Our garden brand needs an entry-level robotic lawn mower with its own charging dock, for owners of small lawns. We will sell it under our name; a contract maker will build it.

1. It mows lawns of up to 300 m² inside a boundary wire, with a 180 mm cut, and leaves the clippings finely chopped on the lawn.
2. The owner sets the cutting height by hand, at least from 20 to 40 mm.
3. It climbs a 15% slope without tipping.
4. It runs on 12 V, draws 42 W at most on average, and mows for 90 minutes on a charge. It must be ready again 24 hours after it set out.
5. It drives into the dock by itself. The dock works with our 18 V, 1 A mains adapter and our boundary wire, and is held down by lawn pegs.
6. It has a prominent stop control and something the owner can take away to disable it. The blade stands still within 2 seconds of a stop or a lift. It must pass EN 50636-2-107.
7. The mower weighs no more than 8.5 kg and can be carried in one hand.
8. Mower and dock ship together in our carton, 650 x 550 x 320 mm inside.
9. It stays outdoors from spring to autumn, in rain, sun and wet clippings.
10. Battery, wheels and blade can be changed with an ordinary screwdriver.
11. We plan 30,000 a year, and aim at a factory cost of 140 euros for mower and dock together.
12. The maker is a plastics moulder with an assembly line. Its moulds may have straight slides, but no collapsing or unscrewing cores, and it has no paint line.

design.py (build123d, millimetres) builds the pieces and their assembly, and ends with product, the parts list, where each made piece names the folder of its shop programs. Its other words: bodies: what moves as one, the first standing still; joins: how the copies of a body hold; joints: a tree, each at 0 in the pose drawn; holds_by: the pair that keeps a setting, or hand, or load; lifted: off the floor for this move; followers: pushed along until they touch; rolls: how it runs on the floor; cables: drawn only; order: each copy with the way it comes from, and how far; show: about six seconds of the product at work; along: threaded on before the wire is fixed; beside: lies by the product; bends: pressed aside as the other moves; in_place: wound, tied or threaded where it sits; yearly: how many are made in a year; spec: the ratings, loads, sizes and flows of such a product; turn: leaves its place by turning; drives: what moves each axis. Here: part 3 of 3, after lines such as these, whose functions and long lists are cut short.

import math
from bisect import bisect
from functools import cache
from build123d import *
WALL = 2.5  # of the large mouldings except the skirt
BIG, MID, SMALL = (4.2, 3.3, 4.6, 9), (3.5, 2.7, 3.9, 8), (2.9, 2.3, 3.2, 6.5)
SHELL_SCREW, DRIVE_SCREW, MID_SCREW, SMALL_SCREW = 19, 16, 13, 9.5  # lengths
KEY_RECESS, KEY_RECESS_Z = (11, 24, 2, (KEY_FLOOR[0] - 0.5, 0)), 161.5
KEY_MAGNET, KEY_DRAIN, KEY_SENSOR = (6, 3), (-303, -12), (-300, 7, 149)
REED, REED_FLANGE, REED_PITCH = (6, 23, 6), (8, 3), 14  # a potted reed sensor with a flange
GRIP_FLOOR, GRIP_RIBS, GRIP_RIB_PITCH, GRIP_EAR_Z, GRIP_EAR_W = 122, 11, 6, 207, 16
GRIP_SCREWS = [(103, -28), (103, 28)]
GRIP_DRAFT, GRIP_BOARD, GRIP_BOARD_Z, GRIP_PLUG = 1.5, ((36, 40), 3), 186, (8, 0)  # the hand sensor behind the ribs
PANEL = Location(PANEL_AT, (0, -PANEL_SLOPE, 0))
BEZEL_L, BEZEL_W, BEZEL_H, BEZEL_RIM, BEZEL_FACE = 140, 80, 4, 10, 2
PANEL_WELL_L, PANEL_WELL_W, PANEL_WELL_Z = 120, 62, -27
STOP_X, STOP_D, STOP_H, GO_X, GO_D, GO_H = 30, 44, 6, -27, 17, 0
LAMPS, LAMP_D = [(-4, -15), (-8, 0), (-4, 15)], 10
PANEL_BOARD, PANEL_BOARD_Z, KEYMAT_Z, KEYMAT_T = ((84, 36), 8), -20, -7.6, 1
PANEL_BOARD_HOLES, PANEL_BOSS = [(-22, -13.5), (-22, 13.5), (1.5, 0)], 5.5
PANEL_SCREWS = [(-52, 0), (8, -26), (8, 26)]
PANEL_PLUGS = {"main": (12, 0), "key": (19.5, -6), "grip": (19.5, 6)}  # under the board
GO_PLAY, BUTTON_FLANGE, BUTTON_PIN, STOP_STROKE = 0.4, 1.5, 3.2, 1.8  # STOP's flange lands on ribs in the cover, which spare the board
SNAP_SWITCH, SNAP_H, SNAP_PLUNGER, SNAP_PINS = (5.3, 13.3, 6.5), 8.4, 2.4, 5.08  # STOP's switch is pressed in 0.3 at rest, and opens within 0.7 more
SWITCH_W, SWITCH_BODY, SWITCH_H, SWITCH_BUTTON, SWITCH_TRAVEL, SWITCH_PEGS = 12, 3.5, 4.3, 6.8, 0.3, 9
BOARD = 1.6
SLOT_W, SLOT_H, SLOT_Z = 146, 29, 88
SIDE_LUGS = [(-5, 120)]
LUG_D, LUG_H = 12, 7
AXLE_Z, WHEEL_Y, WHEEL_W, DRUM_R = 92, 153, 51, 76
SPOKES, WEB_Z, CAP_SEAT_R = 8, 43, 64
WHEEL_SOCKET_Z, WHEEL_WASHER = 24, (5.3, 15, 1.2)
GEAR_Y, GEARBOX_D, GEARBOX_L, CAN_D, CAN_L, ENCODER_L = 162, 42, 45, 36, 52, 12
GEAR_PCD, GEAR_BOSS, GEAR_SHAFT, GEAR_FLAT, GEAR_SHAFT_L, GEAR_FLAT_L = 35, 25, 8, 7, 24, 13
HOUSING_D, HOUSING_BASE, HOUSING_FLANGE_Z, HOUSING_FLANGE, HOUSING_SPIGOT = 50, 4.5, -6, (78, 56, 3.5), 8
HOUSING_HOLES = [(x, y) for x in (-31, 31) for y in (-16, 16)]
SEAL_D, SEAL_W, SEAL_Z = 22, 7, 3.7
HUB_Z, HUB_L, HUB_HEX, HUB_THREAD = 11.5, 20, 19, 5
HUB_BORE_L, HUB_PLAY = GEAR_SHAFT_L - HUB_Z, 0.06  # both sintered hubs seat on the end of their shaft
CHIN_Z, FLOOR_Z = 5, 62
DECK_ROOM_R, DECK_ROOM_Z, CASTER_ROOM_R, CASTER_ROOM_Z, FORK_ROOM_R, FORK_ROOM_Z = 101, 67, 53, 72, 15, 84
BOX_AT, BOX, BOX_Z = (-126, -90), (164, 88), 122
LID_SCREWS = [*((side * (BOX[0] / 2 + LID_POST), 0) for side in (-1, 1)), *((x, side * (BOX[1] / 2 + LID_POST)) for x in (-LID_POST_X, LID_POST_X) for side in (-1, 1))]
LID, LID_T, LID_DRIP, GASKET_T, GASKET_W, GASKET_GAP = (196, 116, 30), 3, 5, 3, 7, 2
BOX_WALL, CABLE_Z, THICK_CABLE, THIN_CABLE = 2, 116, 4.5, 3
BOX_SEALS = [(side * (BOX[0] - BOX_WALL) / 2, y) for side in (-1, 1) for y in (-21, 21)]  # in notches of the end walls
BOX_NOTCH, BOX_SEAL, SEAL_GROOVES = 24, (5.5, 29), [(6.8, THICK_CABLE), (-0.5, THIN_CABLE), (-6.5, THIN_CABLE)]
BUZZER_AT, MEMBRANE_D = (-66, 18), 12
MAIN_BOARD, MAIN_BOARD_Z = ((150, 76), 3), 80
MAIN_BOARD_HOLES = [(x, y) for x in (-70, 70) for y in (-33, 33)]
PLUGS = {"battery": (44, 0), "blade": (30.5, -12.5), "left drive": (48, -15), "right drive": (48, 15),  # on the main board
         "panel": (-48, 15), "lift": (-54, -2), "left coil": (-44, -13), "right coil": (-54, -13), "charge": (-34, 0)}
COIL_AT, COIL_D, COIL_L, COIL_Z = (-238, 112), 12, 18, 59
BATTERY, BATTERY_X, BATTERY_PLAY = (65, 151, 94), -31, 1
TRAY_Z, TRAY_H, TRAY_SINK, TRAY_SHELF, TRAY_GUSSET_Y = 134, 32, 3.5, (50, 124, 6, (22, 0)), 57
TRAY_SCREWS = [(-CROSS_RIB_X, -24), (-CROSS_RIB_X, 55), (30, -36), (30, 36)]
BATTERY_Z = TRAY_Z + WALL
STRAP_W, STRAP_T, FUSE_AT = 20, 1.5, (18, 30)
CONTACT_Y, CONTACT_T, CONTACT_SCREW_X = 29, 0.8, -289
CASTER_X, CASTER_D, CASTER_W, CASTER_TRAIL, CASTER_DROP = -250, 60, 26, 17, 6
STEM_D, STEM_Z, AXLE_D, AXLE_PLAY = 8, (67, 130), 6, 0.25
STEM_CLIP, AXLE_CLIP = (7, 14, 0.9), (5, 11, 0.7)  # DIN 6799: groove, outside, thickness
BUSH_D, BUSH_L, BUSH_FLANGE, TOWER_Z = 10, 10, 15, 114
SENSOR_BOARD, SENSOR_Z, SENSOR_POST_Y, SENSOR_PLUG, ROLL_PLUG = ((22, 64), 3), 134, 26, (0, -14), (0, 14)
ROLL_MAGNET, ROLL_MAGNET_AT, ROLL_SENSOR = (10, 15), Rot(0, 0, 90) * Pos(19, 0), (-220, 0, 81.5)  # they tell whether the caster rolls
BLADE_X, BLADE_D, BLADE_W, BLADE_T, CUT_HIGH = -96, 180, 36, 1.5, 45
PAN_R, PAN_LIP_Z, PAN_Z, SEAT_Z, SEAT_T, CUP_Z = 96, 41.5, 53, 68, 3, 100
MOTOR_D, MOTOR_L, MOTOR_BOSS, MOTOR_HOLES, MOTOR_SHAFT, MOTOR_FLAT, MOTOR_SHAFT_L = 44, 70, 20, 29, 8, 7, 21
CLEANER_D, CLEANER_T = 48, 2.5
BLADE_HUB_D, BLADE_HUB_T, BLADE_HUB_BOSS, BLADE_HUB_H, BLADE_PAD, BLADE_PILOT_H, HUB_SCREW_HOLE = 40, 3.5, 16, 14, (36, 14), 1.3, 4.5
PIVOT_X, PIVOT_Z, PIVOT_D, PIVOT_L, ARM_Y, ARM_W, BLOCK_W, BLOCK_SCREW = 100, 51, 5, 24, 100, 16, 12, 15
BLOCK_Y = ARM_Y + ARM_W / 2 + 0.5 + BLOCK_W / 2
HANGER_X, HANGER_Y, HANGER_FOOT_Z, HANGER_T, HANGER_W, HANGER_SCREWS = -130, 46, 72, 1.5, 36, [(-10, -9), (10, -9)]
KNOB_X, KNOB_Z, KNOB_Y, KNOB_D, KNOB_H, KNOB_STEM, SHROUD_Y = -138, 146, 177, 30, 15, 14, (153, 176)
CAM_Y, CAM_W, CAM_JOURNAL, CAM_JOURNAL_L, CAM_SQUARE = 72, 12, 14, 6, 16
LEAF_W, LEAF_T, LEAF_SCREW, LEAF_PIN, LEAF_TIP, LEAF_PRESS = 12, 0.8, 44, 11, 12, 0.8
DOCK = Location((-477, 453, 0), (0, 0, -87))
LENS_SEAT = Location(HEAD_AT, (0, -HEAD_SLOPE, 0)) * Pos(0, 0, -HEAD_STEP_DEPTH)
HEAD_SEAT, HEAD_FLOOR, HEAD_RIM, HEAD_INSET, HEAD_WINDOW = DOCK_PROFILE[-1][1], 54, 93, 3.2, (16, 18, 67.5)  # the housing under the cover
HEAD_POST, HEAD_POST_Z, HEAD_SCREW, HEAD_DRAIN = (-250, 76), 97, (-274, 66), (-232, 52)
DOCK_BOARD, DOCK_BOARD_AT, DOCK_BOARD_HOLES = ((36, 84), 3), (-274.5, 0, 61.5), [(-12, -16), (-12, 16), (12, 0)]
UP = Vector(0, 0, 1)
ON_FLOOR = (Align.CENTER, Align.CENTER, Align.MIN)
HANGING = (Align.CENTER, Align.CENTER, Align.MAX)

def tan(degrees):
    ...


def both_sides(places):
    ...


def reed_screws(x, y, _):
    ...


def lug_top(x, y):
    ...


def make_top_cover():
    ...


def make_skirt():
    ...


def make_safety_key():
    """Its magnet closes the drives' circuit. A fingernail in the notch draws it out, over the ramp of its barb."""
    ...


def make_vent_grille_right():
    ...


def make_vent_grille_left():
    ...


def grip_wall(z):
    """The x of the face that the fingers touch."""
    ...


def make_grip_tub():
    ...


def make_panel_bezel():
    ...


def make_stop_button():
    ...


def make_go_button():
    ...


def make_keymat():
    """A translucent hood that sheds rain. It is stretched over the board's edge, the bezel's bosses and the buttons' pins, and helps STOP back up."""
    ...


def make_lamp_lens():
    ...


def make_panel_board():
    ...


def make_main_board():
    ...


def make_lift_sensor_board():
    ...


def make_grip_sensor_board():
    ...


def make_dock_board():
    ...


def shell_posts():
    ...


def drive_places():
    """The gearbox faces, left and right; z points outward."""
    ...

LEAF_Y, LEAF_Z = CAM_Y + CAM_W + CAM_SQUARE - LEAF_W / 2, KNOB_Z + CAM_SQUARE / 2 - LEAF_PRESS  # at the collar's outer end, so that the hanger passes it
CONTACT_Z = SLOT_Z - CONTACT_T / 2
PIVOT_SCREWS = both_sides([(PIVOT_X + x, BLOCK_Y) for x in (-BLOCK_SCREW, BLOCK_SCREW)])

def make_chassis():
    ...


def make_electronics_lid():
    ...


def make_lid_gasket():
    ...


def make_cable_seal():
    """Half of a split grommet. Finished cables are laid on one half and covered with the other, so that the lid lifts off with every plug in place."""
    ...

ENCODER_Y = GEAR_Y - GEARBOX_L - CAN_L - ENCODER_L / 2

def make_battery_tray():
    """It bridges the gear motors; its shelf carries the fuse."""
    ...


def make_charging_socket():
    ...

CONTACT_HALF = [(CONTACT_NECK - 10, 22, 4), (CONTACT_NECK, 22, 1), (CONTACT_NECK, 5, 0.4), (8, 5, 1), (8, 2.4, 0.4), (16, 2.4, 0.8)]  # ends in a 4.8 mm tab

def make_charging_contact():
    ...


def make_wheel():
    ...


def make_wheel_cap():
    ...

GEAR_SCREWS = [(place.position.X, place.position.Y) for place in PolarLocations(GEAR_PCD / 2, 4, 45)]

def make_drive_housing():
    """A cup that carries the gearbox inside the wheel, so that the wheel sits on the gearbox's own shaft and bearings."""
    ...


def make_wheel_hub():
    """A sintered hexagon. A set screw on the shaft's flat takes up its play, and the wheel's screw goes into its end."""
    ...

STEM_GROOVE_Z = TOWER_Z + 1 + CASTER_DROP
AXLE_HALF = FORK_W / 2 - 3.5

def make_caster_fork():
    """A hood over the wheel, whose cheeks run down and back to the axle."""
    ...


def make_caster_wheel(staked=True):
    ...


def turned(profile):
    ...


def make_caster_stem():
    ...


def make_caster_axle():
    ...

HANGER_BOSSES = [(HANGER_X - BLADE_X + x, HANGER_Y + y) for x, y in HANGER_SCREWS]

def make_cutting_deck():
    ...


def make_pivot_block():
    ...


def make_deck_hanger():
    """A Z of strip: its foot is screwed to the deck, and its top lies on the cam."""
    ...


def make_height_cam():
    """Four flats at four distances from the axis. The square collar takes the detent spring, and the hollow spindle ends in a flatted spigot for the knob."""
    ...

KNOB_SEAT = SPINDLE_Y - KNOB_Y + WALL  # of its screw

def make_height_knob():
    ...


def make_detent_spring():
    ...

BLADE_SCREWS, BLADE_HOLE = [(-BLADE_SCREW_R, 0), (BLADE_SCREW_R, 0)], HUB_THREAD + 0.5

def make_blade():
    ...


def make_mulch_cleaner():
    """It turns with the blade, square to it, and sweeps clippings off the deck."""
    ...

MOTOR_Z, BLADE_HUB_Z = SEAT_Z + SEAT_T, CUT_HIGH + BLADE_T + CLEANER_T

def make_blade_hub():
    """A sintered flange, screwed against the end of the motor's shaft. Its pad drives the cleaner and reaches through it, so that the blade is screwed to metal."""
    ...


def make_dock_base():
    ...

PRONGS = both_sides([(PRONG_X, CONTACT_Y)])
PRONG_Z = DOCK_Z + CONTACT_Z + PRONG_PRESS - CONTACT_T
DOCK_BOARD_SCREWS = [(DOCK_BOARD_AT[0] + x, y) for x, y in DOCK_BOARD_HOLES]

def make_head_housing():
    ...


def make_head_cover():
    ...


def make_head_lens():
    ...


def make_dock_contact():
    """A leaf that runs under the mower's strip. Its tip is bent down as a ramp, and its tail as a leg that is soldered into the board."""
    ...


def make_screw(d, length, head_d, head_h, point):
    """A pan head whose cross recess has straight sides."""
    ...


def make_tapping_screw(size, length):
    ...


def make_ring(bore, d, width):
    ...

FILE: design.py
def make_clip(groove, d, thickness, gap):
    """An open ring, without lugs."""
    with BuildPart() as clip:
        with BuildSketch():
            Circle(d / 2)
            Circle(groove / 2, mode=Mode.SUBTRACT)
            Rectangle(d, gap, align=(Align.MIN, Align.CENTER), mode=Mode.SUBTRACT)
        extrude(amount=thickness)
    return clip.part


def make_pivot_pin():
    r = PIVOT_D / 2
    return turned([(r - 0.4, 0), (r, 0.8), (r, PIVOT_L - 0.8), (r - 0.4, PIVOT_L)])


def make_shaft_seal():
    r, out = GEAR_SHAFT / 2, SEAL_D / 2
    with BuildPart() as seal:
        with BuildSketch(Plane.XZ):
            Polygon((out, 0), (out, SEAL_W), (r, SEAL_W), (r, SEAL_W - 0.7), (r + 1.4, SEAL_W - 2), (r, 2), (r + 1.6, 0.4), (r + 2.8, 1.4), (r + 2.2, SEAL_W - 2), (out - 1.6, SEAL_W - 2), (out - 1.5, 0), align=None)
        revolve(axis=Axis.Z)
    return seal.part


def make_flanged_bush():
    with BuildPart() as bush:
        Cylinder(BUSH_FLANGE / 2, 1, align=ON_FLOOR)
        Cylinder(BUSH_D / 2, BUSH_L - 1, align=HANGING)
        Hole(STEM_D / 2 + 0.03)
    return bush.part


def make_cap_screw():
    """ISO 4762 M4 x 10."""
    with BuildPart() as screw:
        add(turned([(1.6, -10), (2, -9.6), (2, 0), (3.5, 0), (3.5, 3.6), (3.1, 4)]))
        with BuildSketch(Plane.XY.offset(4)):
            RegularPolygon(1.5, 6, major_radius=False)
        extrude(amount=-2, mode=Mode.SUBTRACT)
    return screw.part


def make_set_screw():
    """ISO 4026 M5 x 6."""
    with BuildPart() as screw:
        add(turned([(1.75, -6), (2.5, -5.25), (2.5, -0.4), (2.1, 0)]))
        with BuildSketch():
            RegularPolygon(1.25, 6, major_radius=False)
        extrude(amount=-2.5, mode=Mode.SUBTRACT)
    return screw.part


def make_membrane_vent():
    with BuildPart() as vent:
        Cylinder(MEMBRANE_D / 2, 0.3, align=ON_FLOOR)
    return vent.part


def make_battery_strap():
    """Its buckle and overlap are left off."""
    length, height = BATTERY[1], BATTERY[2] + WALL
    with BuildPart() as strap:
        with BuildSketch(Plane.YZ), Locations((0, height / 2)):
            RectangleRounded(length + 2 * STRAP_T, height + 2 * STRAP_T, STRAP_T)
            Rectangle(length, height, mode=Mode.SUBTRACT)
        extrude(amount=STRAP_W / 2, both=True)
    return strap.part


def make_gearmotor():
    end = -GEARBOX_L - CAN_L
    with BuildPart() as motor:
        Cylinder(GEARBOX_D / 2, GEARBOX_L, align=HANGING)
        chamfer(motor.edges(), 0.5)
        Cylinder(GEAR_BOSS / 2, 2.5, align=ON_FLOOR)
        with Locations((0, 0, -GEARBOX_L)):
            Cylinder(CAN_D / 2, CAN_L, align=HANGING)
        with Locations((0, 0, end)):
            Cylinder(CAN_D / 2 - 2, ENCODER_L, align=HANGING)  # Hall encoder under its cap
        with Locations((CAN_D / 2 - 4, 0, end - ENCODER_L / 2)):
            Box(8, 15, 6)  # six-way socket
        with PolarLocations(GEAR_PCD / 2, 4, 45):
            Cylinder(2, 16, mode=Mode.SUBTRACT)
        Cylinder(GEAR_SHAFT / 2 + 0.1, 14, mode=Mode.SUBTRACT)
    return motor.part


def motor_shaft(d, flat, length, flat_length):
    with BuildPart() as shaft:
        with Locations((0, 0, -7)):
            Cylinder(d / 2, length + 7, align=ON_FLOOR)
        chamfer(shaft.edges().group_by(Axis.Z)[-1], 0.3)
        with Locations((flat, 0, length)):
            Box(d, d, flat_length, align=HANGING, mode=Mode.SUBTRACT)
    return shaft.part


def make_gearmotor_shaft():
    return motor_shaft(GEAR_SHAFT, GEAR_FLAT, GEAR_SHAFT_L, GEAR_FLAT_L)


def make_blade_motor():
    with BuildPart() as motor:
        Cylinder(MOTOR_D / 2, MOTOR_L, align=HANGING)
        fillet(motor.edges(), 1.5)
        Cylinder(MOTOR_BOSS / 2, SEAT_T, align=ON_FLOOR)
        with Locations((0, 0, -MOTOR_L)):
            Cylinder(8, 4, align=HANGING)  # rear ball bearing
            with Locations((-16, 0), (16, 0)):
                Box(0.8, 4.8, 8, align=HANGING)  # tabs
        with PolarLocations(MOTOR_HOLES / 2, 2):
            Cylinder(2, 14, mode=Mode.SUBTRACT)
        Cylinder(MOTOR_SHAFT / 2 + 0.1, 14, mode=Mode.SUBTRACT)
    return motor.part


MOTOR_THREAD = 12  # M4, in the shaft's end


def make_blade_motor_shaft():
    with BuildPart() as shaft:
        add(motor_shaft(MOTOR_SHAFT, MOTOR_FLAT, MOTOR_SHAFT_L, BLADE_HUB_H))
        with Locations((0, 0, MOTOR_SHAFT_L)):
            Cylinder(2, MOTOR_THREAD, align=HANGING, mode=Mode.SUBTRACT)
    return shaft.part


BATTERY_TABS = [(-22, -64), (22, -64)]


def make_battery():
    with BuildPart() as battery:
        Box(*BATTERY, align=ON_FLOOR)
        fillet(battery.edges().filter_by(Axis.Z), 3)
        with Locations(*[(x, y, BATTERY[2]) for x, y in BATTERY_TABS]):
            Box(4.8, 0.8, 6, align=ON_FLOOR)
    return battery.part


def make_fuse_holder():
    with BuildPart() as holder:
        Box(13, 12, WALL, align=ON_FLOOR)
        with Locations((0, -20, 0)):
            Box(13, 30, 14, align=ON_FLOOR)
        Hole(MID[2] / 2)
    return holder.part


def make_wire_coil():
    with BuildPart() as coil:
        Cylinder(COIL_D / 2, COIL_L, align=ON_FLOOR)
        fillet(coil.edges(), 1)
    return coil.part


def make_magnet(d, height):
    with BuildPart() as magnet:
        Cylinder(d / 2, height, align=ON_FLOOR)
        chamfer(magnet.edges(), 0.2)
    return magnet.part


REED_X = REED_FLANGE[0] / 2 + REED[0] / 2 + 0.5  # from its screws to its axis


def make_reed_sensor():
    with BuildPart() as sensor:
        with Locations((REED_X, 0)):
            Box(*REED)
        with Locations((0.5, 0)):
            Box(REED_FLANGE[0], REED[1], REED_FLANGE[1], align=ON_FLOOR)
        with GridLocations(0, REED_PITCH, 1, 2):
            Hole(SMALL[2] / 2)
    return sensor.part


def make_stop_switch():
    with BuildPart() as body:
        Box(*SNAP_SWITCH, align=ON_FLOOR)
        with Locations((0, 0, SNAP_SWITCH[2])):
            Cylinder(SNAP_PLUNGER / 2 + 0.1, 5, align=HANGING, mode=Mode.SUBTRACT)
        with GridLocations(0, SNAP_PINS, 1, 3):
            Box(0.5, 0.9, 3.2, align=HANGING)
    return body.part


def make_stop_plunger():
    with BuildPart() as plunger:
        with Locations((0, 0, SNAP_H)):
            Cylinder(SNAP_PLUNGER / 2, 4.5, align=HANGING)
    return plunger.part


def make_switch_body():
    with BuildPart() as body:
        Box(SWITCH_W, SWITCH_W, SWITCH_BODY, align=ON_FLOOR)
        with Locations((0, 0, SWITCH_BODY)):
            Cylinder(SWITCH_BUTTON / 2 + 0.1, 2.6, mode=Mode.SUBTRACT)
        with GridLocations(5, SWITCH_W + 1, 2, 2):
            Box(1, 2, 0.3, align=ON_FLOOR)
        with GridLocations(SWITCH_PEGS, 0, 2, 1):
            Cylinder(0.8, 1.5, align=HANGING)
    return body.part


def make_switch_plunger():
    with BuildPart() as plunger:
        with Locations((0, 0, SWITCH_H)):
            Cylinder(SWITCH_BUTTON / 2, 1.6, align=HANGING)
    return plunger.part


# ---------------------------------------------------------------- assembly

def at(x, y, z, turn=0):
    return Location((x, y, z), (0, 0, turn))


def upward(x, y, z):
    """The place of a screw or motor that points the other way."""
    return Location((x, y, z), (180, 0, 0))


def across(x, y, z):
    """A place whose z points to the mower's right."""
    return Location((x, y, z), (-90, 0, 0))


DRIVES = drive_places()
WHEELS = [place * Pos(0, 0, WHEEL_Y - GEAR_Y) for place in DRIVES]
CASTER_AXLE = across(CASTER_X + CASTER_TRAIL, 0, CASTER_D / 2)
STOP_SWITCH, GO_SWITCH = (PANEL * Pos(x, 0, PANEL_BOARD_Z + BOARD) for x in (STOP_X, GO_X))
GRIP_SENSOR = Location((grip_wall(GRIP_BOARD_Z) - 2, 0, GRIP_BOARD_Z), (0, -90 - GRIP_DRAFT, 0))
REED_SENSORS = [upward(*KEY_SENSOR), at(*ROLL_SENSOR, 180)]
LID_Z = BOX_Z + GASKET_GAP
LID_TOP = at(*BOX_AT, LID_Z + LID_T)

if __name__ == "__main__":
    wheel, cap, housing, wheel_hub = make_wheel(), make_wheel_cap(), make_drive_housing(), make_wheel_hub()
    gearmotor, gear_shaft, seal, bush = make_gearmotor(), make_gearmotor_shaft(), make_shaft_seal(), make_flanged_bush()
    lens, contact, coil, pivot_block = make_lamp_lens(), make_charging_contact(), make_wire_coil(), make_pivot_block()
    reed, cable_seal, prong, small_magnet = make_reed_sensor(), make_cable_seal(), make_dock_contact(), make_magnet(*KEY_MAGNET)
    shell_screw, drive_screw = make_tapping_screw(BIG, SHELL_SCREW), make_tapping_screw(BIG, DRIVE_SCREW)
    screw, board_screw = make_tapping_screw(MID, MID_SCREW), make_tapping_screw(SMALL, SMALL_SCREW)
    motor_screw, hub_screw = (make_screw(4, length, 8, 3.1, 0.5) for length in (8, 12))
    blade_screw, wheel_screw = (make_screw(HUB_THREAD, length, 9.5, 3.7, 0.6) for length in (8, 10))
    cap_screw, set_screw, washer, pin = make_cap_screw(), make_set_screw(), make_ring(*WHEEL_WASHER), make_pivot_pin()
    assembly = Compound(children=[
        Location() * make_chassis(),  # Chassis-1
        Location() * make_skirt(),  # Skirt-1
        Location() * make_top_cover(),  # Top cover-1
        Location() * make_safety_key(),  # Safety key-1
        at(*KEY_RECESS[3], KEY_RECESS_Z + 0.2) * small_magnet,  # Key magnet-1
        *[place * reed for place in REED_SENSORS],  # Reed sensor
        *[place * Pos(x, y, REED_FLANGE[1]) * board_screw for place in REED_SENSORS for x, y in reed_screws(0, 0, 0)],  # Sensor screw
        Location() * make_vent_grille_left(),  # Vent grille left-1
        Location() * make_vent_grille_right(),  # Vent grille right-1
        Location() * make_grip_tub(),  # Grip tub-1
        *[upward(x, y, GRIP_EAR_Z - WALL) * screw for x, y in GRIP_SCREWS],  # Grip screw
        GRIP_SENSOR * make_grip_sensor_board(),  # Grip sensor board-1
        *[upward(x, y, z - WALL) * shell_screw for x, y, z in shell_posts()],  # Shell screw
        *[upward(x, y, lug_top(x, y) - LUG_H) * shell_screw for x, y in both_sides(SIDE_LUGS)],  # Shell screw

        PANEL * make_panel_bezel(),  # Panel bezel-1
        PANEL * Pos(STOP_X, 0) * make_stop_button(),  # Stop button-1
        PANEL * Pos(GO_X, 0) * make_go_button(),  # Go button-1
        *[PANEL * Pos(x, y, -BEZEL_H) * lens for x, y in LAMPS],  # Lamp lens
        PANEL * Pos(0, 0, PANEL_BOARD_Z) * make_panel_board(),  # Panel board-1
        PANEL * make_keymat(),  # Keymat-1
        STOP_SWITCH * make_stop_switch(),  # Stop switch-1
        STOP_SWITCH * make_stop_plunger(),  # Stop plunger-1
        GO_SWITCH * make_switch_body(),  # Switch body-1
        GO_SWITCH * make_switch_plunger(),  # Switch plunger-1
        *[PANEL * upward(x, y, PANEL_BOARD_Z) * board_screw for x, y in PANEL_BOARD_HOLES],  # Panel screw
        *[PANEL * upward(x, y, PANEL_WELL_Z - WALL) * board_screw for x, y in PANEL_SCREWS],  # Panel screw
        *[place * wheel for place in WHEELS],  # Wheel
        *[place * Pos(0, 0, WHEEL_W) * cap for place in WHEELS],  # Wheel cap
        *[place * Pos(0, 0, WEB_Z) * washer for place in WHEELS],  # Wheel washer
        *[place * Pos(0, 0, WEB_Z + WHEEL_WASHER[2]) * wheel_screw for place in WHEELS],  # Wheel screw, nylon patch
        *[place * Pos(0, 0, HUB_Z) * wheel_hub for place in DRIVES],  # Wheel hub
        *[place * Location((GEAR_FLAT - GEAR_SHAFT / 2 + 6, 0, HUB_Z + HUB_BORE_L / 2), (0, 90, 0)) * set_screw for place in DRIVES],  # Set screw, nylon patch
        *[place * housing for place in DRIVES],  # Drive housing
        *[place * gearmotor for place in DRIVES],  # Gearmotor
        *[place * gear_shaft for place in DRIVES],  # Gearmotor shaft
        *[place * Pos(x, y, HOUSING_BASE) * cap_screw for place in DRIVES for x, y in GEAR_SCREWS],  # Gearmotor screw, nylon patch
        *[place * Pos(0, 0, SEAL_Z) * seal for place in DRIVES],  # Shaft seal
        *[place * Pos(x, y, HOUSING_FLANGE_Z + HOUSING_FLANGE[2]) * drive_screw for place in DRIVES for x, y in HOUSING_HOLES],  # Drive screw
        at(CASTER_X, 0, 0) * make_caster_fork(),  # Caster fork-1
        at(CASTER_X, 0, 0) * make_caster_stem(),  # Caster stem-1
        CASTER_AXLE * make_caster_wheel(),  # Caster wheel-1
        CASTER_AXLE * ROLL_MAGNET_AT * Pos(0, 0, -ROLL_MAGNET[1] / 2) * make_magnet(*ROLL_MAGNET),  # Roll magnet-1
        CASTER_AXLE * make_caster_axle(),  # Caster axle-1
        CASTER_AXLE * Pos(0, 0, AXLE_HALF + 0.33) * make_clip(*AXLE_CLIP, 4.1),  # Axle clip-1
        upward(CASTER_X, 0, FORK_ROOM_Z) * bush,  # Caster bush-1
        at(CASTER_X, 0, TOWER_Z) * bush,  # Caster bush-2
        at(CASTER_X, 0, STEM_GROOVE_Z + 0.02) * make_clip(*STEM_CLIP, 5.8),  # Stem clip-1
        at(CASTER_X, 0, STEM_Z[1]) * small_magnet,  # Lift magnet-1
        at(CASTER_X, 0, SENSOR_Z) * make_lift_sensor_board(),  # Lift sensor board-1
        *[at(CASTER_X, y, SENSOR_Z + BOARD) * board_screw for y in (-SENSOR_POST_Y, SENSOR_POST_Y)],  # Board screw
        at(BLADE_X, 0, 0) * make_cutting_deck(),  # Cutting deck-1
        *[Location((PIVOT_X, side * (ARM_Y - ARM_W / 2 + 1), PIVOT_Z), (-90 * side, 0, 0)) * pin for side in (-1, 1)],  # Pivot pin
        *[at(PIVOT_X, side * BLOCK_Y, FLOOR_Z, 90 - side * 90) * pivot_block for side in (-1, 1)],  # Pivot block
        *[upward(x, y, FLOOR_Z - WALL) * screw for x, y in PIVOT_SCREWS],  # Pivot screw
        upward(BLADE_X, 0, MOTOR_Z) * make_blade_motor(),  # Blade motor-1
        upward(BLADE_X, 0, MOTOR_Z) * make_blade_motor_shaft(),  # Blade motor shaft-1
        *[upward(BLADE_X + side * MOTOR_HOLES / 2, 0, SEAT_Z) * motor_screw for side in (-1, 1)],  # Motor screw, nylon patch
        at(BLADE_X, 0, BLADE_HUB_Z) * make_blade_hub(),  # Blade hub-1
        upward(BLADE_X, 0, BLADE_HUB_Z - CLEANER_T - BLADE_PILOT_H) * hub_screw,  # Hub screw, nylon patch-1
        at(BLADE_X, 0, CUT_HIGH + BLADE_T) * make_mulch_cleaner(),  # Mulch cleaner-1
        at(BLADE_X, 0, CUT_HIGH) * make_blade(),  # Blade-1
        *[upward(BLADE_X + x, y, CUT_HIGH) * blade_screw for x, y in BLADE_SCREWS],  # Blade screw, nylon patch
        at(HANGER_X, HANGER_Y, HANGER_FOOT_Z) * make_deck_hanger(),  # Deck hanger-1
        *[at(BLADE_X + x, y, HANGER_FOOT_Z + HANGER_T) * screw for x, y in HANGER_BOSSES],  # Hanger screw
        across(KNOB_X, CAM_Y, KNOB_Z) * make_height_cam(),  # Height cam-1
        across(KNOB_X, KNOB_Y, KNOB_Z) * make_height_knob(),  # Height knob-1
        across(KNOB_X, KNOB_Y + KNOB_SEAT, KNOB_Z) * board_screw,  # Knob screw-1
        at(KNOB_X - LEAF_SCREW, LEAF_Y, LEAF_Z) * make_detent_spring(),  # Detent spring-1
        at(KNOB_X - LEAF_SCREW, LEAF_Y, LEAF_Z + LEAF_T) * screw,  # Spring screw-1
        at(*BOX_AT, MAIN_BOARD_Z) * make_main_board(),  # Main board-1
        *[at(BOX_AT[0] + x, BOX_AT[1] + y, MAIN_BOARD_Z + BOARD) * board_screw for x, y in MAIN_BOARD_HOLES],  # Board screw
        at(*BOX_AT, LID_Z - GASKET_T) * make_lid_gasket(),  # Lid gasket-1
        at(*BOX_AT, LID_Z) * make_electronics_lid(),  # Electronics lid-1
        *[LID_TOP * Pos(x, y) * screw for x, y in LID_SCREWS],  # Lid screw
        *[Location((BOX_AT[0] + x, BOX_AT[1] + y, CABLE_Z), (0, turn, 0)) * cable_seal for turn in (0, 180) for x, y in BOX_SEALS],  # Cable seal
        LID_TOP * Pos(BUZZER_AT) * make_membrane_vent(),  # Membrane vent-1
        *[at(x, y, COIL_Z) * coil for x, y in both_sides([COIL_AT])],  # Wire coil
        Location() * make_charging_socket(),  # Charging socket-1
        *[at(CONTACT_SCREW_X, y, CONTACT_Z) * contact for y in (-CONTACT_Y, CONTACT_Y)],  # Charging contact
        *[at(CONTACT_SCREW_X, y, CONTACT_Z + CONTACT_T) * screw for y in (-CONTACT_Y, CONTACT_Y)],  # Contact screw
        Location() * make_battery_tray(),  # Battery tray-1
        *[at(x, y, BATTERY_Z - TRAY_SINK) * screw for x, y in TRAY_SCREWS],  # Tray screw
        at(BATTERY_X, 0, BATTERY_Z) * make_battery(),  # Battery-1
        at(BATTERY_X, 0, TRAY_Z) * make_battery_strap(),  # Battery strap-1
        at(*FUSE_AT, BATTERY_Z) * make_fuse_holder(),  # Fuse holder-1
        at(*FUSE_AT, BATTERY_Z + WALL) * screw,  # Fuse screw-1
        DOCK * make_dock_base(),  # Dock base-1
        DOCK * make_head_housing(),  # Head housing-1
        DOCK * make_head_cover(),  # Head cover-1
        DOCK * LENS_SEAT * make_head_lens(),  # Head lens-1
        DOCK * at(*DOCK_BOARD_AT) * make_dock_board(),  # Dock board-1
        *[DOCK * at(x, y, DOCK_BOARD_AT[2] + BOARD) * board_screw for x, y in DOCK_BOARD_SCREWS],  # Dock board screw
        *[DOCK * at(x, y, PRONG_Z) * prong for x, y in PRONGS],  # Dock contact
        *[DOCK * at(x, y, PRONG_Z + CONTACT_T) * screw for x, y in PRONGS],  # Head screw
        *[DOCK * upward(x, y, HEAD_POST_Z - WALL) * screw for x, y in both_sides([HEAD_POST])],  # Head screw
        *[DOCK * upward(x, y, HEAD_SEAT - WALL) * screw for x, y in both_sides([HEAD_SCREW])],  # Head screw
    ])


# ---------------------------------------------------------------- product

def made(folder, material, finish, **more):
    return {"folder": folder, "material": material, "finish": finish, **more}


def bought(name, material, finish, grams, **more):
    return {"bought": name, "material": material, "finish": finish, "grams": grams, **more}


def tapping(size, length):
    return {"bought": f"TAPPING {size[0]}x{length}", "material": "stainless steel 304", "finish": "stainless steel"}


def thread(d, start, end):
    return {"male": False, "d": d, "pitch": {4: 0.7, 5: 0.8}[d], "from": list(start), "to": list(end)}


def tapped(d, places, depth):
    return [thread(d, (x, y, 0), (x, y, -depth)) for x, y in places]


def copies(name, *numbers):
    return [f"{name}-{n}" for n in numbers]


def put(names, way=None, travel=60):
    return {"put": [names] if isinstance(names, str) else names, **({"from": list(way), "travel": travel} if way else {})}


RED, BLACK, YELLOW = "#b8141f plastic", "#1c1c1e plastic", "#e8b40a plastic"
GEARMOTOR = "planetary gear motor 42 mm, brushed, 12 V, 139:1, 33 rpm, 2 N m, shaft 8 x 24 in two ball bearings, with Hall encoder and suppression capacitor"
BLADE_MOTOR = "brushed DC motor 44 x 70 mm, 12 V, 100 W input, 3300 rpm, 0.35 ohm, 8 mm tapped shaft, ball bearings, with suppression capacitor"
MICROSWITCH = "sealed snap-action microswitch 13.3 x 5.3 x 6.5, changeover, IP67, 0.75 N, board pins"
SWITCH = "tactile switch 12 x 12 x 4.3, surface mount, sealed, 2.6 N"
WHEEL_SCREW, GEAR_SCREW, MOTOR_SCREW, HUB_SCREW, BLADE_SCREW, SET_SCREW = (f"{name} screw, nylon patch" for name in ("Wheel", "Gearmotor", "Motor", "Hub", "Blade", "Set"))
TOP, BELOW, FRONT, BACK, LEFT, RIGHT = (0, 0, 1), (0, 0, -1), (-1, 0, 0), (1, 0, 0), (0, -1, 0), (0, 1, 0)
PANEL_UP = tuple(Plane(PANEL).z_dir)
PANEL_DOWN = tuple(-Plane(PANEL).z_dir)


def wheel_body(n):
    return [f"{name}-{n}" for name in ("Wheel", "Wheel cap", "Wheel washer", WHEEL_SCREW, "Wheel hub", SET_SCREW, "Gearmotor shaft")]


def drive_joins(n):
    return [[f"Shaft seal-{n}", f"Drive housing-{n}", "press"], [f"Wheel hub-{n}", f"Wheel-{n}", "press"], [f"Wheel cap-{n}", f"Wheel-{n}", "snap"]]


def drive_unit(n, name, out, inward):
    four = range(4 * n - 3, 4 * n + 1)
    return [{"group": name, "steps": [put(f"Drive housing-{n}"), put(f"Shaft seal-{n}", out, 20), put([f"Gearmotor-{n}", f"Gearmotor shaft-{n}"], inward, 50), put(copies(GEAR_SCREW, *four), out, 40),
                                      put(f"Wheel hub-{n}", out, 30), put(f"{SET_SCREW}-{n}", BACK, 20)]},
            put(f"@{name}", out, 190), put(copies("Drive screw", *four), out, 50)]


def wheel_steps(n, out):
    return [put(f"Wheel-{n}", out, 60), put(f"Wheel washer-{n}", out, 20), put(f"{WHEEL_SCREW}-{n}", out, 25), put(f"Wheel cap-{n}", out, 20)]


def run(d, corners):
    """Points and directions along straight runs whose corners are rounded to four diameters."""
    points = [Vector(corner) for corner in corners]
    ways = [(b - a).normalized() for a, b in zip(points, points[1:])]
    stops = [(points[0], ways[0])]
    for corner, before, after in zip(points[1:], ways, ways[1:]):
        reach = 4 * d * tan(before.get_angle(after) / 2)
        stops += [(corner - before * reach, before), (corner + after * reach, after)]
    return [["frame", list(point), list(way)] for point, way in [*stops, (points[-1], ways[-1])]]


def cable(d, colour, corners, first=()):
    return {"d": d, "finish": f"{colour} plastic", "through": [*first, *run(d, corners)]}


def lead(plug, seal, groove, colour, corners, outside, inside=8, pin=0, first=()):
    """A cable that runs straight through a groove of a seal, from so far outside the box to so far inside, and drops into a plug of the main board."""
    (x, y), (offset, d) = BOX_SEALS[seal], SEAL_GROOVES[groove]
    gate, out = Vector(BOX_AT) + Vector(x, y + offset, CABLE_Z), Vector(x, 0).normalized()
    socket = Vector(BOX_AT) + Vector(PLUGS[plug]) + Vector(0, pin)
    return cable(d, colour, [*corners, gate + out * outside, gate - out * inside, socket + UP * CABLE_Z, socket + UP * (MAIN_BOARD_Z + BOARD + 3)], first)


def to_panel(plug, corners):
    """The corners of a cable that rises into a plug under the panel's board."""
    return [*corners, *((PANEL * Pos(*PANEL_PLUGS[plug], PANEL_BOARD_Z - drop)).position for drop in (36, 3))]


FRONT_OUTER, FRONT_INNER, REAR_OUTER, REAR_INNER = range(len(BOX_SEALS))
TAB_Z, FUSE_END, MOTOR_TAB_Z = BATTERY_Z + BATTERY[2] + 4, (FUSE_AT[1] - 35, BATTERY_Z + 7), MOTOR_Z + MOTOR_L + 6
MINUS_TAB, PLUS_TAB = ((BATTERY_X + x, y, TAB_Z) for x, y in BATTERY_TABS)
FUSE_IN, FUSE_OUT = FUSE_AT[0] - 3, FUSE_AT[0] + 3
CONTACT_TAB = CONTACT_SCREW_X + CONTACT_HALF[-1][0]
COIL_TOP, SENSOR_PLUG_Z = COIL_Z + COIL_L, SENSOR_Z + BOARD + 3
KEY_LEAD, ROLL_LEAD = ((place * Pos(REED_X, side * REED[1] / 2)).position for place, side in zip(REED_SENSORS, (1, -1)))
GRIP_LEAD = (GRIP_SENSOR * Pos(*GRIP_PLUG, BOARD + 3)).position

# Rails
#   Battery, 12 V, 20 A: through its blade fuse, 2.5 mm2 leads and an XT60 plug. The loads peak at 12 + 2 x 2.5 + 0.3 = 17.3 A.
#   Drive, 12 V, 5 A: the battery through the drive relay. Its coil lies in series with the key's reed sensor and STOP's rest contact, so a drawn key, a press or a broken core drops it.
#     It then brakes the wheels and drops the blade relay, and stays off until GO is pressed.
#   5 V, 0.1 A: an L78M05, for the encoders, the lift sensor and the gate driver. 3.3 V, 60 mA: an AMS1117, for the controller, the radio, the hand sensor and the wire receiver.
#     GO or the dock's voltage switches both regulators on; the controller holds them on, and lets go before the battery is flat.
#   Dock, 18 V, 1 A: a plug-in mains adapter. Its cord and the lawn's wire belong to the site, and end at the terminal behind the dock's cross.
#     The dock's board limits the charge to 0.5 A, and drives 0.3 A bursts at 8 kHz through the wire. A MOSFET in the mower passes the charge until the battery is at 14.4 V.
# Loads and inputs, all on the main board; no two of its plugs are alike
#   Left and right gear motor, 1.3 A at 2 N m and limited to 2.5 A: a DRV8870 bridge with a shunt each; their Hall encoders share the six-core cables.
#   Blade motor, 3.8 A at 0.1 N m, 10 A at 0.29 N m and limited to 12 A: a 16 A relay and a MOSFET in series, with a shunt and a comparator. Two 2.5 mm2 leads in a loop, and an XT30 plug.
#     The relay's rest contact brakes it through 1 ohm, with 8 A, in about a second. The relay holds only while the controller pulses it.
#   On a kept, level lawn the mean is far under these ratings: 1.9 A for the blade, 0.3 A a wheel and 0.15 A for the rest, which the battery gives for 100 minutes.
#   STOP, GO, the three lamps, the key's sensor and the hand sensor: the nine-core panel cable, whose loop lets the shell be laid beside the chassis.
#   Lift: a Hall switch over the caster's stem, which sees 100 mT on the lawn and 13 mT lifted, and the hand sensor in the grip. Either drops the blade relay by itself. Tilt: an accelerometer.
#   Blocked, or lifted at one wheel: the reed sensor over the caster stops counting while the encoders go on. It shares the lift sensor's four cores.
#   Boundary wire: two tuned coils, a twisted pair and a preamplifier each.
# The programs that steer the mower, time the charge and code the wire's signal are not written
# The cables end in plugs and 4.8 mm receptacles that are not drawn
CABLES = [
    cable(THIN_CABLE, "red", [PLUS_TAB, (FUSE_IN, -44, TAB_Z), (FUSE_IN, -44, FUSE_END[1]), (FUSE_IN, *FUSE_END)]),
    lead("battery", REAR_INNER, 1, "red", [(FUSE_OUT, *FUSE_END), (FUSE_OUT, -24, FUSE_END[1]), (72, -44, FUSE_END[1])], 117, pin=3.6),
    lead("battery", REAR_INNER, 2, "black", [MINUS_TAB, (MINUS_TAB[0], -88, TAB_Z), (-12, -88, 150), (-12, -86, CABLE_Z)], 8, pin=-3.6),
    lead("right drive", REAR_INNER, 0, "grey", [(CAN_D / 2, ENCODER_Y, AXLE_Z), (60, ENCODER_Y, AXLE_Z), (60, 0, CABLE_Z)], 105),
    lead("left drive", REAR_OUTER, 0, "grey", [(CAN_D / 2, -ENCODER_Y, AXLE_Z), (46, -ENCODER_Y, AXLE_Z)], 91),
    *(lead("blade", REAR_OUTER, groove, colour, [(BLADE_X + side * 16, 0, 182), (BLADE_X + side * 6, -108 + side * 3, 176), (-10, -114.5 + side * 3, 154)], 35, 26, side * 2.5,
           [["deck", [BLADE_X + side * 16, 0, MOTOR_TAB_Z], list(TOP)]]) for groove, side, colour in ((1, 1, "red"), (2, -1, "black"))),
    lead("panel", FRONT_INNER, 0, "grey", to_panel("main", [])[::-1] + [(-204, 24, 160), (-196, 66, 150), (-196, 66, 104), (-196, -8, 104), (-232, -24, 116)], 25),
    *(lead("charge", FRONT_INNER, groove, colour, corners, 34, pin=side * 1.5) for groove, side, colour, corners in (  # plus goes to pin 1, on the left
        (2, -1, "red", [(CONTACT_TAB, CONTACT_Y, SLOT_Z), (CONTACT_TAB + 12.6, CONTACT_Y, SLOT_Z), (CONTACT_TAB + 12.6, CONTACT_Y - 4, CABLE_Z), (CONTACT_TAB + 3, -36, CABLE_Z)]),
        (1, 1, "black", [(CONTACT_TAB, -CONTACT_Y, SLOT_Z), (CONTACT_TAB + 9, -CONTACT_Y, SLOT_Z), (-248, -56, 100)]))),
    lead("lift", FRONT_OUTER, 0, "grey", [(CASTER_X, SENSOR_PLUG[1], SENSOR_PLUG_Z), (CASTER_X, SENSOR_PLUG[1], 164), (-242, -104, 153)], 35, 7),
    lead("right coil", FRONT_OUTER, 1, "black", [(*COIL_AT, COIL_TOP), (*COIL_AT, 94), (-214, 40, 94), (-222, -60, 98), (-256, -111, 104)], 16),
    lead("left coil", FRONT_OUTER, 2, "black", [(COIL_AT[0], -COIL_AT[1], COIL_TOP), (COIL_AT[0], -COIL_AT[1], 86), (COIL_AT[0], -118, 98)], 28),
    cable(THIN_CABLE, "black", [ROLL_LEAD, (ROLL_LEAD.X, 36, ROLL_LEAD.Z), (ROLL_LEAD.X, 36, 158), (CASTER_X, ROLL_PLUG[1], 158), (CASTER_X, ROLL_PLUG[1], SENSOR_PLUG_Z)]),
    cable(THIN_CABLE, "black", to_panel("key", [KEY_LEAD, (KEY_LEAD.X, -24, KEY_LEAD.Z), (-258, -28, 176), (-200, -20, 178)])),
    cable(THIN_CABLE, "grey", to_panel("grip", [GRIP_LEAD, (70, 0, GRIP_LEAD.Z - 1), (16, 16, 242), (-84, 16, 242), (-96, 16, 192)])),
]

product = {
    "name": "Robotic lawn mower, boundary wire, 180 mm cut, with dock",
    "yearly": 30000,
    "pieces": {
        "Chassis": made("chassis", "ABS", BLACK),
        "Skirt": made("skirt", "PP", BLACK),
        "Top cover": made("top_cover", "ASA", RED),
        "Safety key": made("safety_key", "ASA", BLACK),
        "Vent grille left": made("vent_grille_left", "ASA", BLACK),
        "Vent grille right": made("vent_grille_right", "ASA", BLACK),
        "Grip tub": made("grip_tub", "ASA", RED),
        "Panel bezel": made("panel_bezel", "ASA", "#2c2d30 plastic"),
        "Stop button": made("stop_button", "ASA", "#dc2430 plastic"),
        "Go button": made("go_button", "ASA", "#1d4a34 plastic"),
        "Lamp lens": made("lamp_lens", "PC", "#55585c plastic"),
        "Keymat": made("keymat", "silicone", "clear"),
        "Panel board": made("panel_board", "FR4", "green"),
        "Main board": made("main_board", "FR4", "green"),
        "Lift sensor board": made("lift_sensor_board", "FR4", "green"),
        "Grip sensor board": made("grip_sensor_board", "FR4", "green"),
        "Wheel": made("wheel", "ABS", BLACK),
        "Wheel cap": made("wheel_cap", "ASA", YELLOW),
        "Drive housing": made("drive_housing", "PBT-GF30", BLACK),
        "Wheel hub": made("wheel_hub", "sintered stainless steel", "stainless steel", threads=[thread(HUB_THREAD, (0, 0, HUB_L), (0, 0, HUB_BORE_L)),
                                                                                               thread(HUB_THREAD, (HUB_HEX / 2, 0, HUB_BORE_L / 2), (GEAR_FLAT - GEAR_SHAFT / 2, 0, HUB_BORE_L / 2))]),
        "Caster fork": made("caster_fork", "PA6-GF30", BLACK),
        "Caster wheel": made("caster_wheel", "PP", BLACK),
        "Caster stem": made("caster_stem", "stainless steel 304", "stainless steel"),
        "Caster axle": made("caster_axle", "stainless steel 304", "stainless steel"),
        "Cutting deck": made("cutting_deck", "PP-GF30", BLACK),
        "Pivot block": made("pivot_block", "acetal (POM)", BLACK),
        "Blade hub": made("blade_hub", "sintered stainless steel", "stainless steel", threads=[thread(HUB_THREAD, (x, y, -CLEANER_T), (x, y, BLADE_HUB_T)) for x, y in BLADE_SCREWS]),
        "Mulch cleaner": made("mulch_cleaner", "PA6-GF30", BLACK),
        "Blade": made("blade", "stainless steel 420", "stainless steel"),
        "Deck hanger": made("deck_hanger", "galvanised steel DX51D", "zinc steel"),
        "Height cam": made("height_cam", "acetal (POM)", "white plastic"),
        "Height knob": made("height_knob", "ASA", BLACK),
        "Detent spring": made("detent_spring", "stainless spring steel 301", "stainless steel", flexible=True),
        "Electronics lid": made("electronics_lid", "ABS", BLACK),
        "Lid gasket": made("lid_gasket", "foam", "black rubber"),
        "Charging socket": made("charging_socket", "ASA", BLACK),
        "Charging contact": made("charging_contact", "stainless spring steel 301", "stainless steel"),
        "Cable seal": made("cable_seal", "TPE", "black rubber"),
        "Battery tray": made("battery_tray", "ABS", BLACK),
        "Dock base": made("dock_base", "PP", "#26272a plastic"),
        "Head housing": made("head_housing", "ASA", "#26272a plastic"),
        "Head cover": made("head_cover", "ASA", "#26272a plastic"),
        "Head lens": made("head_lens", "PC", "white plastic"),
        "Dock board": made("dock_board", "FR4", "green"),
        "Dock contact": made("dock_contact", "phosphor bronze", "nickel", flexible=True),
        "Gearmotor": bought(GEARMOTOR, "steel and zinc", "steel", 430, threads=tapped(4, GEAR_SCREWS, 8)),
        "Gearmotor shaft": bought(GEARMOTOR, "steel C45", "steel", 12),
        "Blade motor": bought(BLADE_MOTOR, "zinc steel", "grey zinc steel", 420, threads=tapped(4, [(-MOTOR_HOLES / 2, 0), (MOTOR_HOLES / 2, 0)], 7)),
        "Blade motor shaft": bought(BLADE_MOTOR, "stainless steel 420", "steel", 9, threads=[thread(4, (0, 0, MOTOR_SHAFT_L), (0, 0, MOTOR_SHAFT_L - MOTOR_THREAD))]),
        "Battery": bought("sealed lead-acid battery 12 V 7 Ah, 151 x 65 x 94", "ABS and lead", "#303236 plastic", 2200),
        "Fuse holder": bought("in-line blade fuse holder with 20 A fuse", "PA6", "black plastic", 9),
        "Wire coil": bought("boundary wire coil 100 mH on a ferrite core, 12 x 18, with leads", "ferrite and copper", "copper", 8),
        "Reed sensor": bought("potted reed sensor 23 x 14 x 6 with flange and lead, normally open, 10 to 15 AT, 0.5 A", "PBT-GF30", "black plastic", 2.5),
        "Stop switch": bought(MICROSWITCH, "PBT-GF30", "black plastic", 0.7),
        "Stop plunger": bought(MICROSWITCH, "acetal (POM)", "grey plastic", 0.03),
        "Switch body": bought(SWITCH, "PA6", "black plastic", 0.85),
        "Switch plunger": bought(SWITCH, "acetal (POM)", "grey plastic", 0.1),
        "Shaft seal": bought("rotary shaft seal 8 x 22 x 7, type A, nbr", "rubber", "black rubber", 4),
        "Caster bush": bought("flanged plain bush 8 x 10 x 10, flange 15, plastic", "filled pa6 with solid lubricant", "dark grey plastic", 0.55),
        "Membrane vent": bought("self-adhesive acoustic vent 12 mm, water-repellent polyester membrane", "PET", "white plastic", 0.03),
        "Battery strap": bought("hook-and-loop cinch strap 20 x 600", "fabric", "black fabric", 12, flexible=True),
        "Wheel washer": bought("large washer M5, 15 x 1.2", "stainless steel 304", "stainless steel", 1.5),
        **dict.fromkeys(("Lift magnet", "Key magnet"), {"bought": "MAGNET {}x{}".format(*KEY_MAGNET)}),
        "Roll magnet": {"bought": "MAGNET {}x{}".format(*ROLL_MAGNET)},
        "Pivot pin": {"bought": f"ISO2338 {PIVOT_D}x{PIVOT_L}", "material": "stainless steel 304", "finish": "stainless steel"},
        **{name: {"bought": f"DIN6799 {clip[0]}", "finish": "stainless steel"} for name, clip in (("Stem clip", STEM_CLIP), ("Axle clip", AXLE_CLIP))},
        **{name: {"bought": size, "finish": "stainless steel"} for name, size in ((GEAR_SCREW, "ISO4762 M4x10"), (MOTOR_SCREW, "ISO7045 M4x8"), (HUB_SCREW, "ISO7045 M4x12"),
                                                                                  (BLADE_SCREW, "ISO7045 M5x8"), (WHEEL_SCREW, "ISO7045 M5x10"), (SET_SCREW, "ISO4026 M5x6"))},
        "Shell screw": tapping(BIG, SHELL_SCREW),
        "Drive screw": tapping(BIG, DRIVE_SCREW),
        **dict.fromkeys(("Grip screw", "Pivot screw", "Hanger screw", "Spring screw", "Lid screw", "Contact screw", "Tray screw", "Fuse screw", "Head screw"), tapping(MID, MID_SCREW)),
        **dict.fromkeys(("Panel screw", "Board screw", "Sensor screw", "Knob screw", "Dock board screw"), tapping(SMALL, SMALL_SCREW)),
    },
    "bodies": {
        "frame": ["Chassis-1"],
        "left wheel": wheel_body(1),
        "right wheel": wheel_body(2),
        "caster": ["Caster fork-1", "Caster stem-1", "Caster axle-1", "Axle clip-1", "Stem clip-1", "Lift magnet-1"],
        "caster wheel": ["Caster wheel-1", "Roll magnet-1"],
        "deck": ["Cutting deck-1", "Blade motor-1", "Deck hanger-1", *copies("Pivot pin", 1, 2), *copies(MOTOR_SCREW, 1, 2), *copies("Hanger screw", 1, 2)],
        "blade": ["Blade-1", "Blade hub-1", "Mulch cleaner-1", "Blade motor shaft-1", f"{HUB_SCREW}-1", *copies(BLADE_SCREW, 1, 2)],
        "height knob": ["Height knob-1", "Knob screw-1", "Height cam-1"],
        "stop button": ["Stop button-1"],
        "stop plunger": ["Stop plunger-1"],
        "go button": ["Go button-1", "Switch plunger-1"],
    },
    "joins": [
        *drive_joins(1), *drive_joins(2),
        ["Vent grille left-1", "Top cover-1", "glue"], ["Vent grille right-1", "Top cover-1", "glue"],
        *([lens, "Panel bezel-1", "glue"] for lens in copies("Lamp lens", 1, 2, 3)),
        *([switch, "Panel board-1", "solder"] for switch in ("Stop switch-1", "Switch body-1")), ["Keymat-1", "Panel board-1", "press"],
        ["Safety key-1", "Top cover-1", "snap"], ["Key magnet-1", "Safety key-1", "glue"], ["Grip sensor board-1", "Grip tub-1", "glue"],
        *([bush, "Chassis-1", "press"] for bush in copies("Caster bush", 1, 2)),  # sold oversize, and drawn at their fitted size
        *([coil, "Chassis-1", "glue"] for coil in copies("Wire coil", 1, 2)),
        *([pin, "Cutting deck-1", "press"] for pin in copies("Pivot pin", 1, 2)),
        ["Caster fork-1", "Caster stem-1", "overmould"], ["Lift magnet-1", "Caster stem-1", "glue"], ["Roll magnet-1", "Caster wheel-1", "press"], ["Caster wheel-1", "Roll magnet-1", "stake"],
        *([prong, "Dock board-1", "solder"] for prong in copies("Dock contact", 1, 2)), ["Head lens-1", "Head cover-1", "glue"],
        ["Lid gasket-1", "Electronics lid-1", "glue"], ["Membrane vent-1", "Electronics lid-1", "glue"],
        ["Battery strap-1", "Battery-1", "tie"], ["Battery strap-1", "Battery tray-1", "tie"],  # cinched and closed by its hooks, not knotted
    ],
    "joints": [
        {"name": "left wheel", "type": "hinge", "on": "frame", "moves": "left wheel", "at": [0, -WHEEL_Y, AXLE_Z], "axis": LEFT},
        {"name": "right wheel", "type": "hinge", "on": "frame", "moves": "right wheel", "at": [0, WHEEL_Y, AXLE_Z], "axis": LEFT},
        # The lawn holds the caster up, and its own weight drops it on its clip when the nose is lifted
        {"name": "caster", "type": "turn-slide", "on": "frame", "moves": "caster", "at": [CASTER_X, 0, FORK_ROOM_Z], "axis": BELOW, "range": {"slide": [0, CASTER_DROP], "turn": [-180, 180]}, "holds_by": "load", "lifted": True},
        {"name": "caster wheel", "type": "hinge", "on": "caster", "moves": "caster wheel", "at": list(CASTER_AXLE.position), "axis": LEFT},
        {"name": "deck", "type": "hinge", "on": "frame", "moves": "deck", "at": [PIVOT_X, 0, PIVOT_Z], "axis": RIGHT, "range": [-6.2, 2]},
        {"name": "blade", "type": "hinge", "on": "deck", "moves": "blade", "at": [BLADE_X, 0, CUT_HIGH], "axis": TOP},
        {"name": "height knob", "type": "hinge", "on": "frame", "moves": "height knob", "at": [KNOB_X, KNOB_Y, KNOB_Z], "axis": LEFT, "holds_by": ["Detent spring-1", "Height cam-1"]},
        # Each switch's own spring returns its button; a hard push on GO bends the board and moves it on past this range
        {"name": "go button", "type": "slide", "on": "frame", "moves": "go button", "at": list(GO_SWITCH.position), "axis": PANEL_DOWN, "range": [0, SWITCH_TRAVEL], "holds_by": "hand"},
        {"name": "stop button", "type": "slide", "on": "frame", "moves": "stop button", "at": list(STOP_SWITCH.position), "axis": PANEL_DOWN, "range": [0, STOP_STROKE], "holds_by": ["Keymat-1", "Stop button-1"]},
        {"name": "stop plunger", "type": "slide", "on": "frame", "moves": "stop plunger", "at": list(STOP_SWITCH.position), "axis": PANEL_DOWN, "range": [0, STOP_STROKE]},
    ],
    "followers": [{"joint": "deck", "between": ["Deck hanger-1", "Height cam-1"], "toward": -1}, {"joint": "stop plunger", "between": ["Stop plunger-1", "Stop button-1"], "toward": -1}],
    "bends": [["Detent spring-1", "Height cam-1"], ["Keymat-1", "Stop button-1"], ["Keymat-1", "Go button-1"]],
    "drives": [
        {"joint": "left wheel", "by": ["Gearmotor-1", "Gearmotor shaft-1"], "rated": 2, "peak": 4, "speed": 198},
        {"joint": "right wheel", "by": ["Gearmotor-2", "Gearmotor shaft-2"], "rated": 2, "peak": 4, "speed": 198},
        {"joint": "blade", "by": ["Blade motor-1", "Blade motor shaft-1"], "rated": 0.1, "peak": 0.29, "speed": 19800},
    ],
    "rolls": {"along": FRONT, "wheels": [["left wheel", "Wheel-1"], ["right wheel", "Wheel-2"], ["caster wheel", "Caster wheel-1"]]},
    "beside": ["Dock base-1", "Head housing-1", "Head cover-1", "Head lens-1", "Dock board-1", *copies("Dock contact", 1, 2), *copies("Dock board screw", 1, 2, 3), *copies("Head screw", *range(1, 7))],
    "cables": CABLES,
    "spec": {"grams": 7500, "volts": 12, "watts": 42, "run_hours": 1.5},
    "order": [  # cables have no steps: each is plugged in before the lid or shell closes over it
        put("Chassis-1"),
        put("Caster bush-1", BELOW, 90), put("Caster bush-2", TOP, 100), put(copies("Wire coil", 1, 2), TOP, 150), put("Reed sensor-2", TOP, 130), put(copies("Sensor screw", 3, 4), TOP, 130),
        *drive_unit(1, "left drive", LEFT, RIGHT), *drive_unit(2, "right drive", RIGHT, LEFT),
        # The fork is not slid on: it is moulded over its stem
        {"group": "caster wheel", "steps": [put("Caster wheel-1"), put("Roll magnet-1", RIGHT, 30)]},
        {"group": "caster", "steps": [put("Caster stem-1"), put("Caster fork-1", BELOW, 30), put("@caster wheel", BELOW, 50), put("Caster axle-1", LEFT, 50), put("Axle clip-1", FRONT, 40)]},
        put("@caster", BELOW, 130), put("Stem clip-1", FRONT, 30), put("Lift magnet-1", TOP, 30), put("Lift sensor board-1", TOP, 80), put(copies("Board screw", 1, 2), TOP, 80),
        {"group": "deck", "steps": [put("Cutting deck-1"), put("Pivot pin-1", LEFT, 25), put("Pivot pin-2", RIGHT, 25), put(["Blade motor-1", "Blade motor shaft-1"], TOP, 70), put(copies(MOTOR_SCREW, 1, 2), BELOW, 40),
                                    put("Blade hub-1", BELOW, 30), put(f"{HUB_SCREW}-1", BELOW, 30), put("Pivot block-1", LEFT, 25), put("Pivot block-2", RIGHT, 25)]},
        put("@deck", BELOW, 150), put(copies("Pivot screw", 1, 2, 3, 4), BELOW),
        put("Height cam-1", TOP, 100), put("Detent spring-1", TOP), put("Spring screw-1", TOP), put("Deck hanger-1", TOP, 140), put(copies("Hanger screw", 1, 2), TOP, 140),

        {"group": "socket", "steps": [put("Charging socket-1"), put(copies("Charging contact", 1, 2), FRONT)]},
        put("@socket", TOP, 130), put(copies("Contact screw", 1, 2), TOP, 120),
        put("Main board-1", TOP, 130), put(copies("Board screw", 3, 4, 5, 6), TOP, 130), put(copies("Cable seal", 1, 2, 3, 4), TOP, 90), put(copies("Cable seal", 5, 6, 7, 8), TOP, 90),
        {"group": "lid", "steps": [put("Electronics lid-1"), put("Lid gasket-1", BELOW, 20), put("Membrane vent-1", TOP, 20)]},
        put("@lid", TOP, 90), put(copies("Lid screw", 1, 2, 3, 4, 5, 6), TOP, 90),
        put("Battery tray-1", TOP, 90), put(copies("Tray screw", 1, 2, 3, 4), TOP, 90), put("Fuse holder-1", TOP, 80), put("Fuse screw-1", TOP, 80),
        put("Battery-1", TOP, 80), {**put("Battery strap-1"), "in_place": "tied"}, *wheel_steps(1, LEFT), *wheel_steps(2, RIGHT),
        {"group": "panel board", "steps": [put("Panel board-1"), put(["Stop switch-1", "Stop plunger-1"], PANEL_UP, 20), put(["Switch body-1", "Switch plunger-1"], PANEL_UP, 20)]},
        {"group": "panel", "steps": [put("Panel bezel-1"), put(copies("Lamp lens", 1, 2, 3), PANEL_DOWN, 30), put(["Stop button-1", "Go button-1"], PANEL_DOWN, 40), put("Keymat-1", PANEL_DOWN, 40),
                                     put("@panel board", PANEL_DOWN, 30), put(copies("Panel screw", 1, 2, 3), PANEL_DOWN, 30)]},
        {"group": "grip", "steps": [put("Grip tub-1"), put("Grip sensor board-1", FRONT, 30)]},
        {"group": "shell", "steps": [put("Top cover-1"), put("@panel", PANEL_UP, 50), put(copies("Panel screw", 4, 5, 6), PANEL_DOWN, 80), put(["Vent grille left-1", "Vent grille right-1"], TOP),
                                     put("Reed sensor-1", BELOW), put(copies("Sensor screw", 1, 2), BELOW), put("@grip", BELOW, 100), put(copies("Grip screw", 1, 2), BELOW, 100),
                                     put("Skirt-1", BELOW, 110), put(copies("Shell screw", 5, 6), BELOW, 150)]},
        put("@shell", TOP, 180), put(copies("Shell screw", 1, 2, 3, 4), BELOW, 170), put("Height knob-1", RIGHT), put("Knob screw-1", RIGHT),
        put("Mulch cleaner-1", BELOW, 50), put("Blade-1", BELOW, 50), put(copies(BLADE_SCREW, 1, 2), BELOW, 50),
        {"group": "key", "steps": [put("Safety key-1"), put("Key magnet-1", BELOW, 20)]},
        put("@key", TOP, 50),
        {"group": "dock board", "steps": [put("Dock board-1"), put(copies("Dock contact", 1, 2), TOP, 20)]},
        {"group": "head cover", "steps": [put("Head cover-1"), put("Head lens-1", tuple(Plane(DOCK * LENS_SEAT).z_dir), 20)]},
        {"group": "dock head", "steps": [put("Head housing-1"), put("@dock board", TOP), put(copies("Dock board screw", 1, 2, 3), TOP), put(copies("Head screw", 1, 2), TOP, 30),
                                         put("@head cover", TOP, 40), put(copies("Head screw", 3, 4), BELOW)]},
        {"group": "dock", "steps": [put("Dock base-1"), put("@dock head", TOP, 90), put(copies("Head screw", 5, 6), BELOW, 80)]},
        put("@dock", TOP, 130),
    ],
    "show": [
        {"move": {"go button": SWITCH_TRAVEL}, "seconds": 0.3},
        {"move": {"go button": 0, "height knob": 180}, "seconds": 1.2},
        {"move": {"roll": 150, "blade": 3600}, "seconds": 2, "steady": True},
        {"move": {"roll": -150, "blade": 7200, "caster.turn": 180}, "seconds": 2, "steady": True},
        {"move": {"stop button": STOP_STROKE}, "seconds": 0.5},
    ],
}
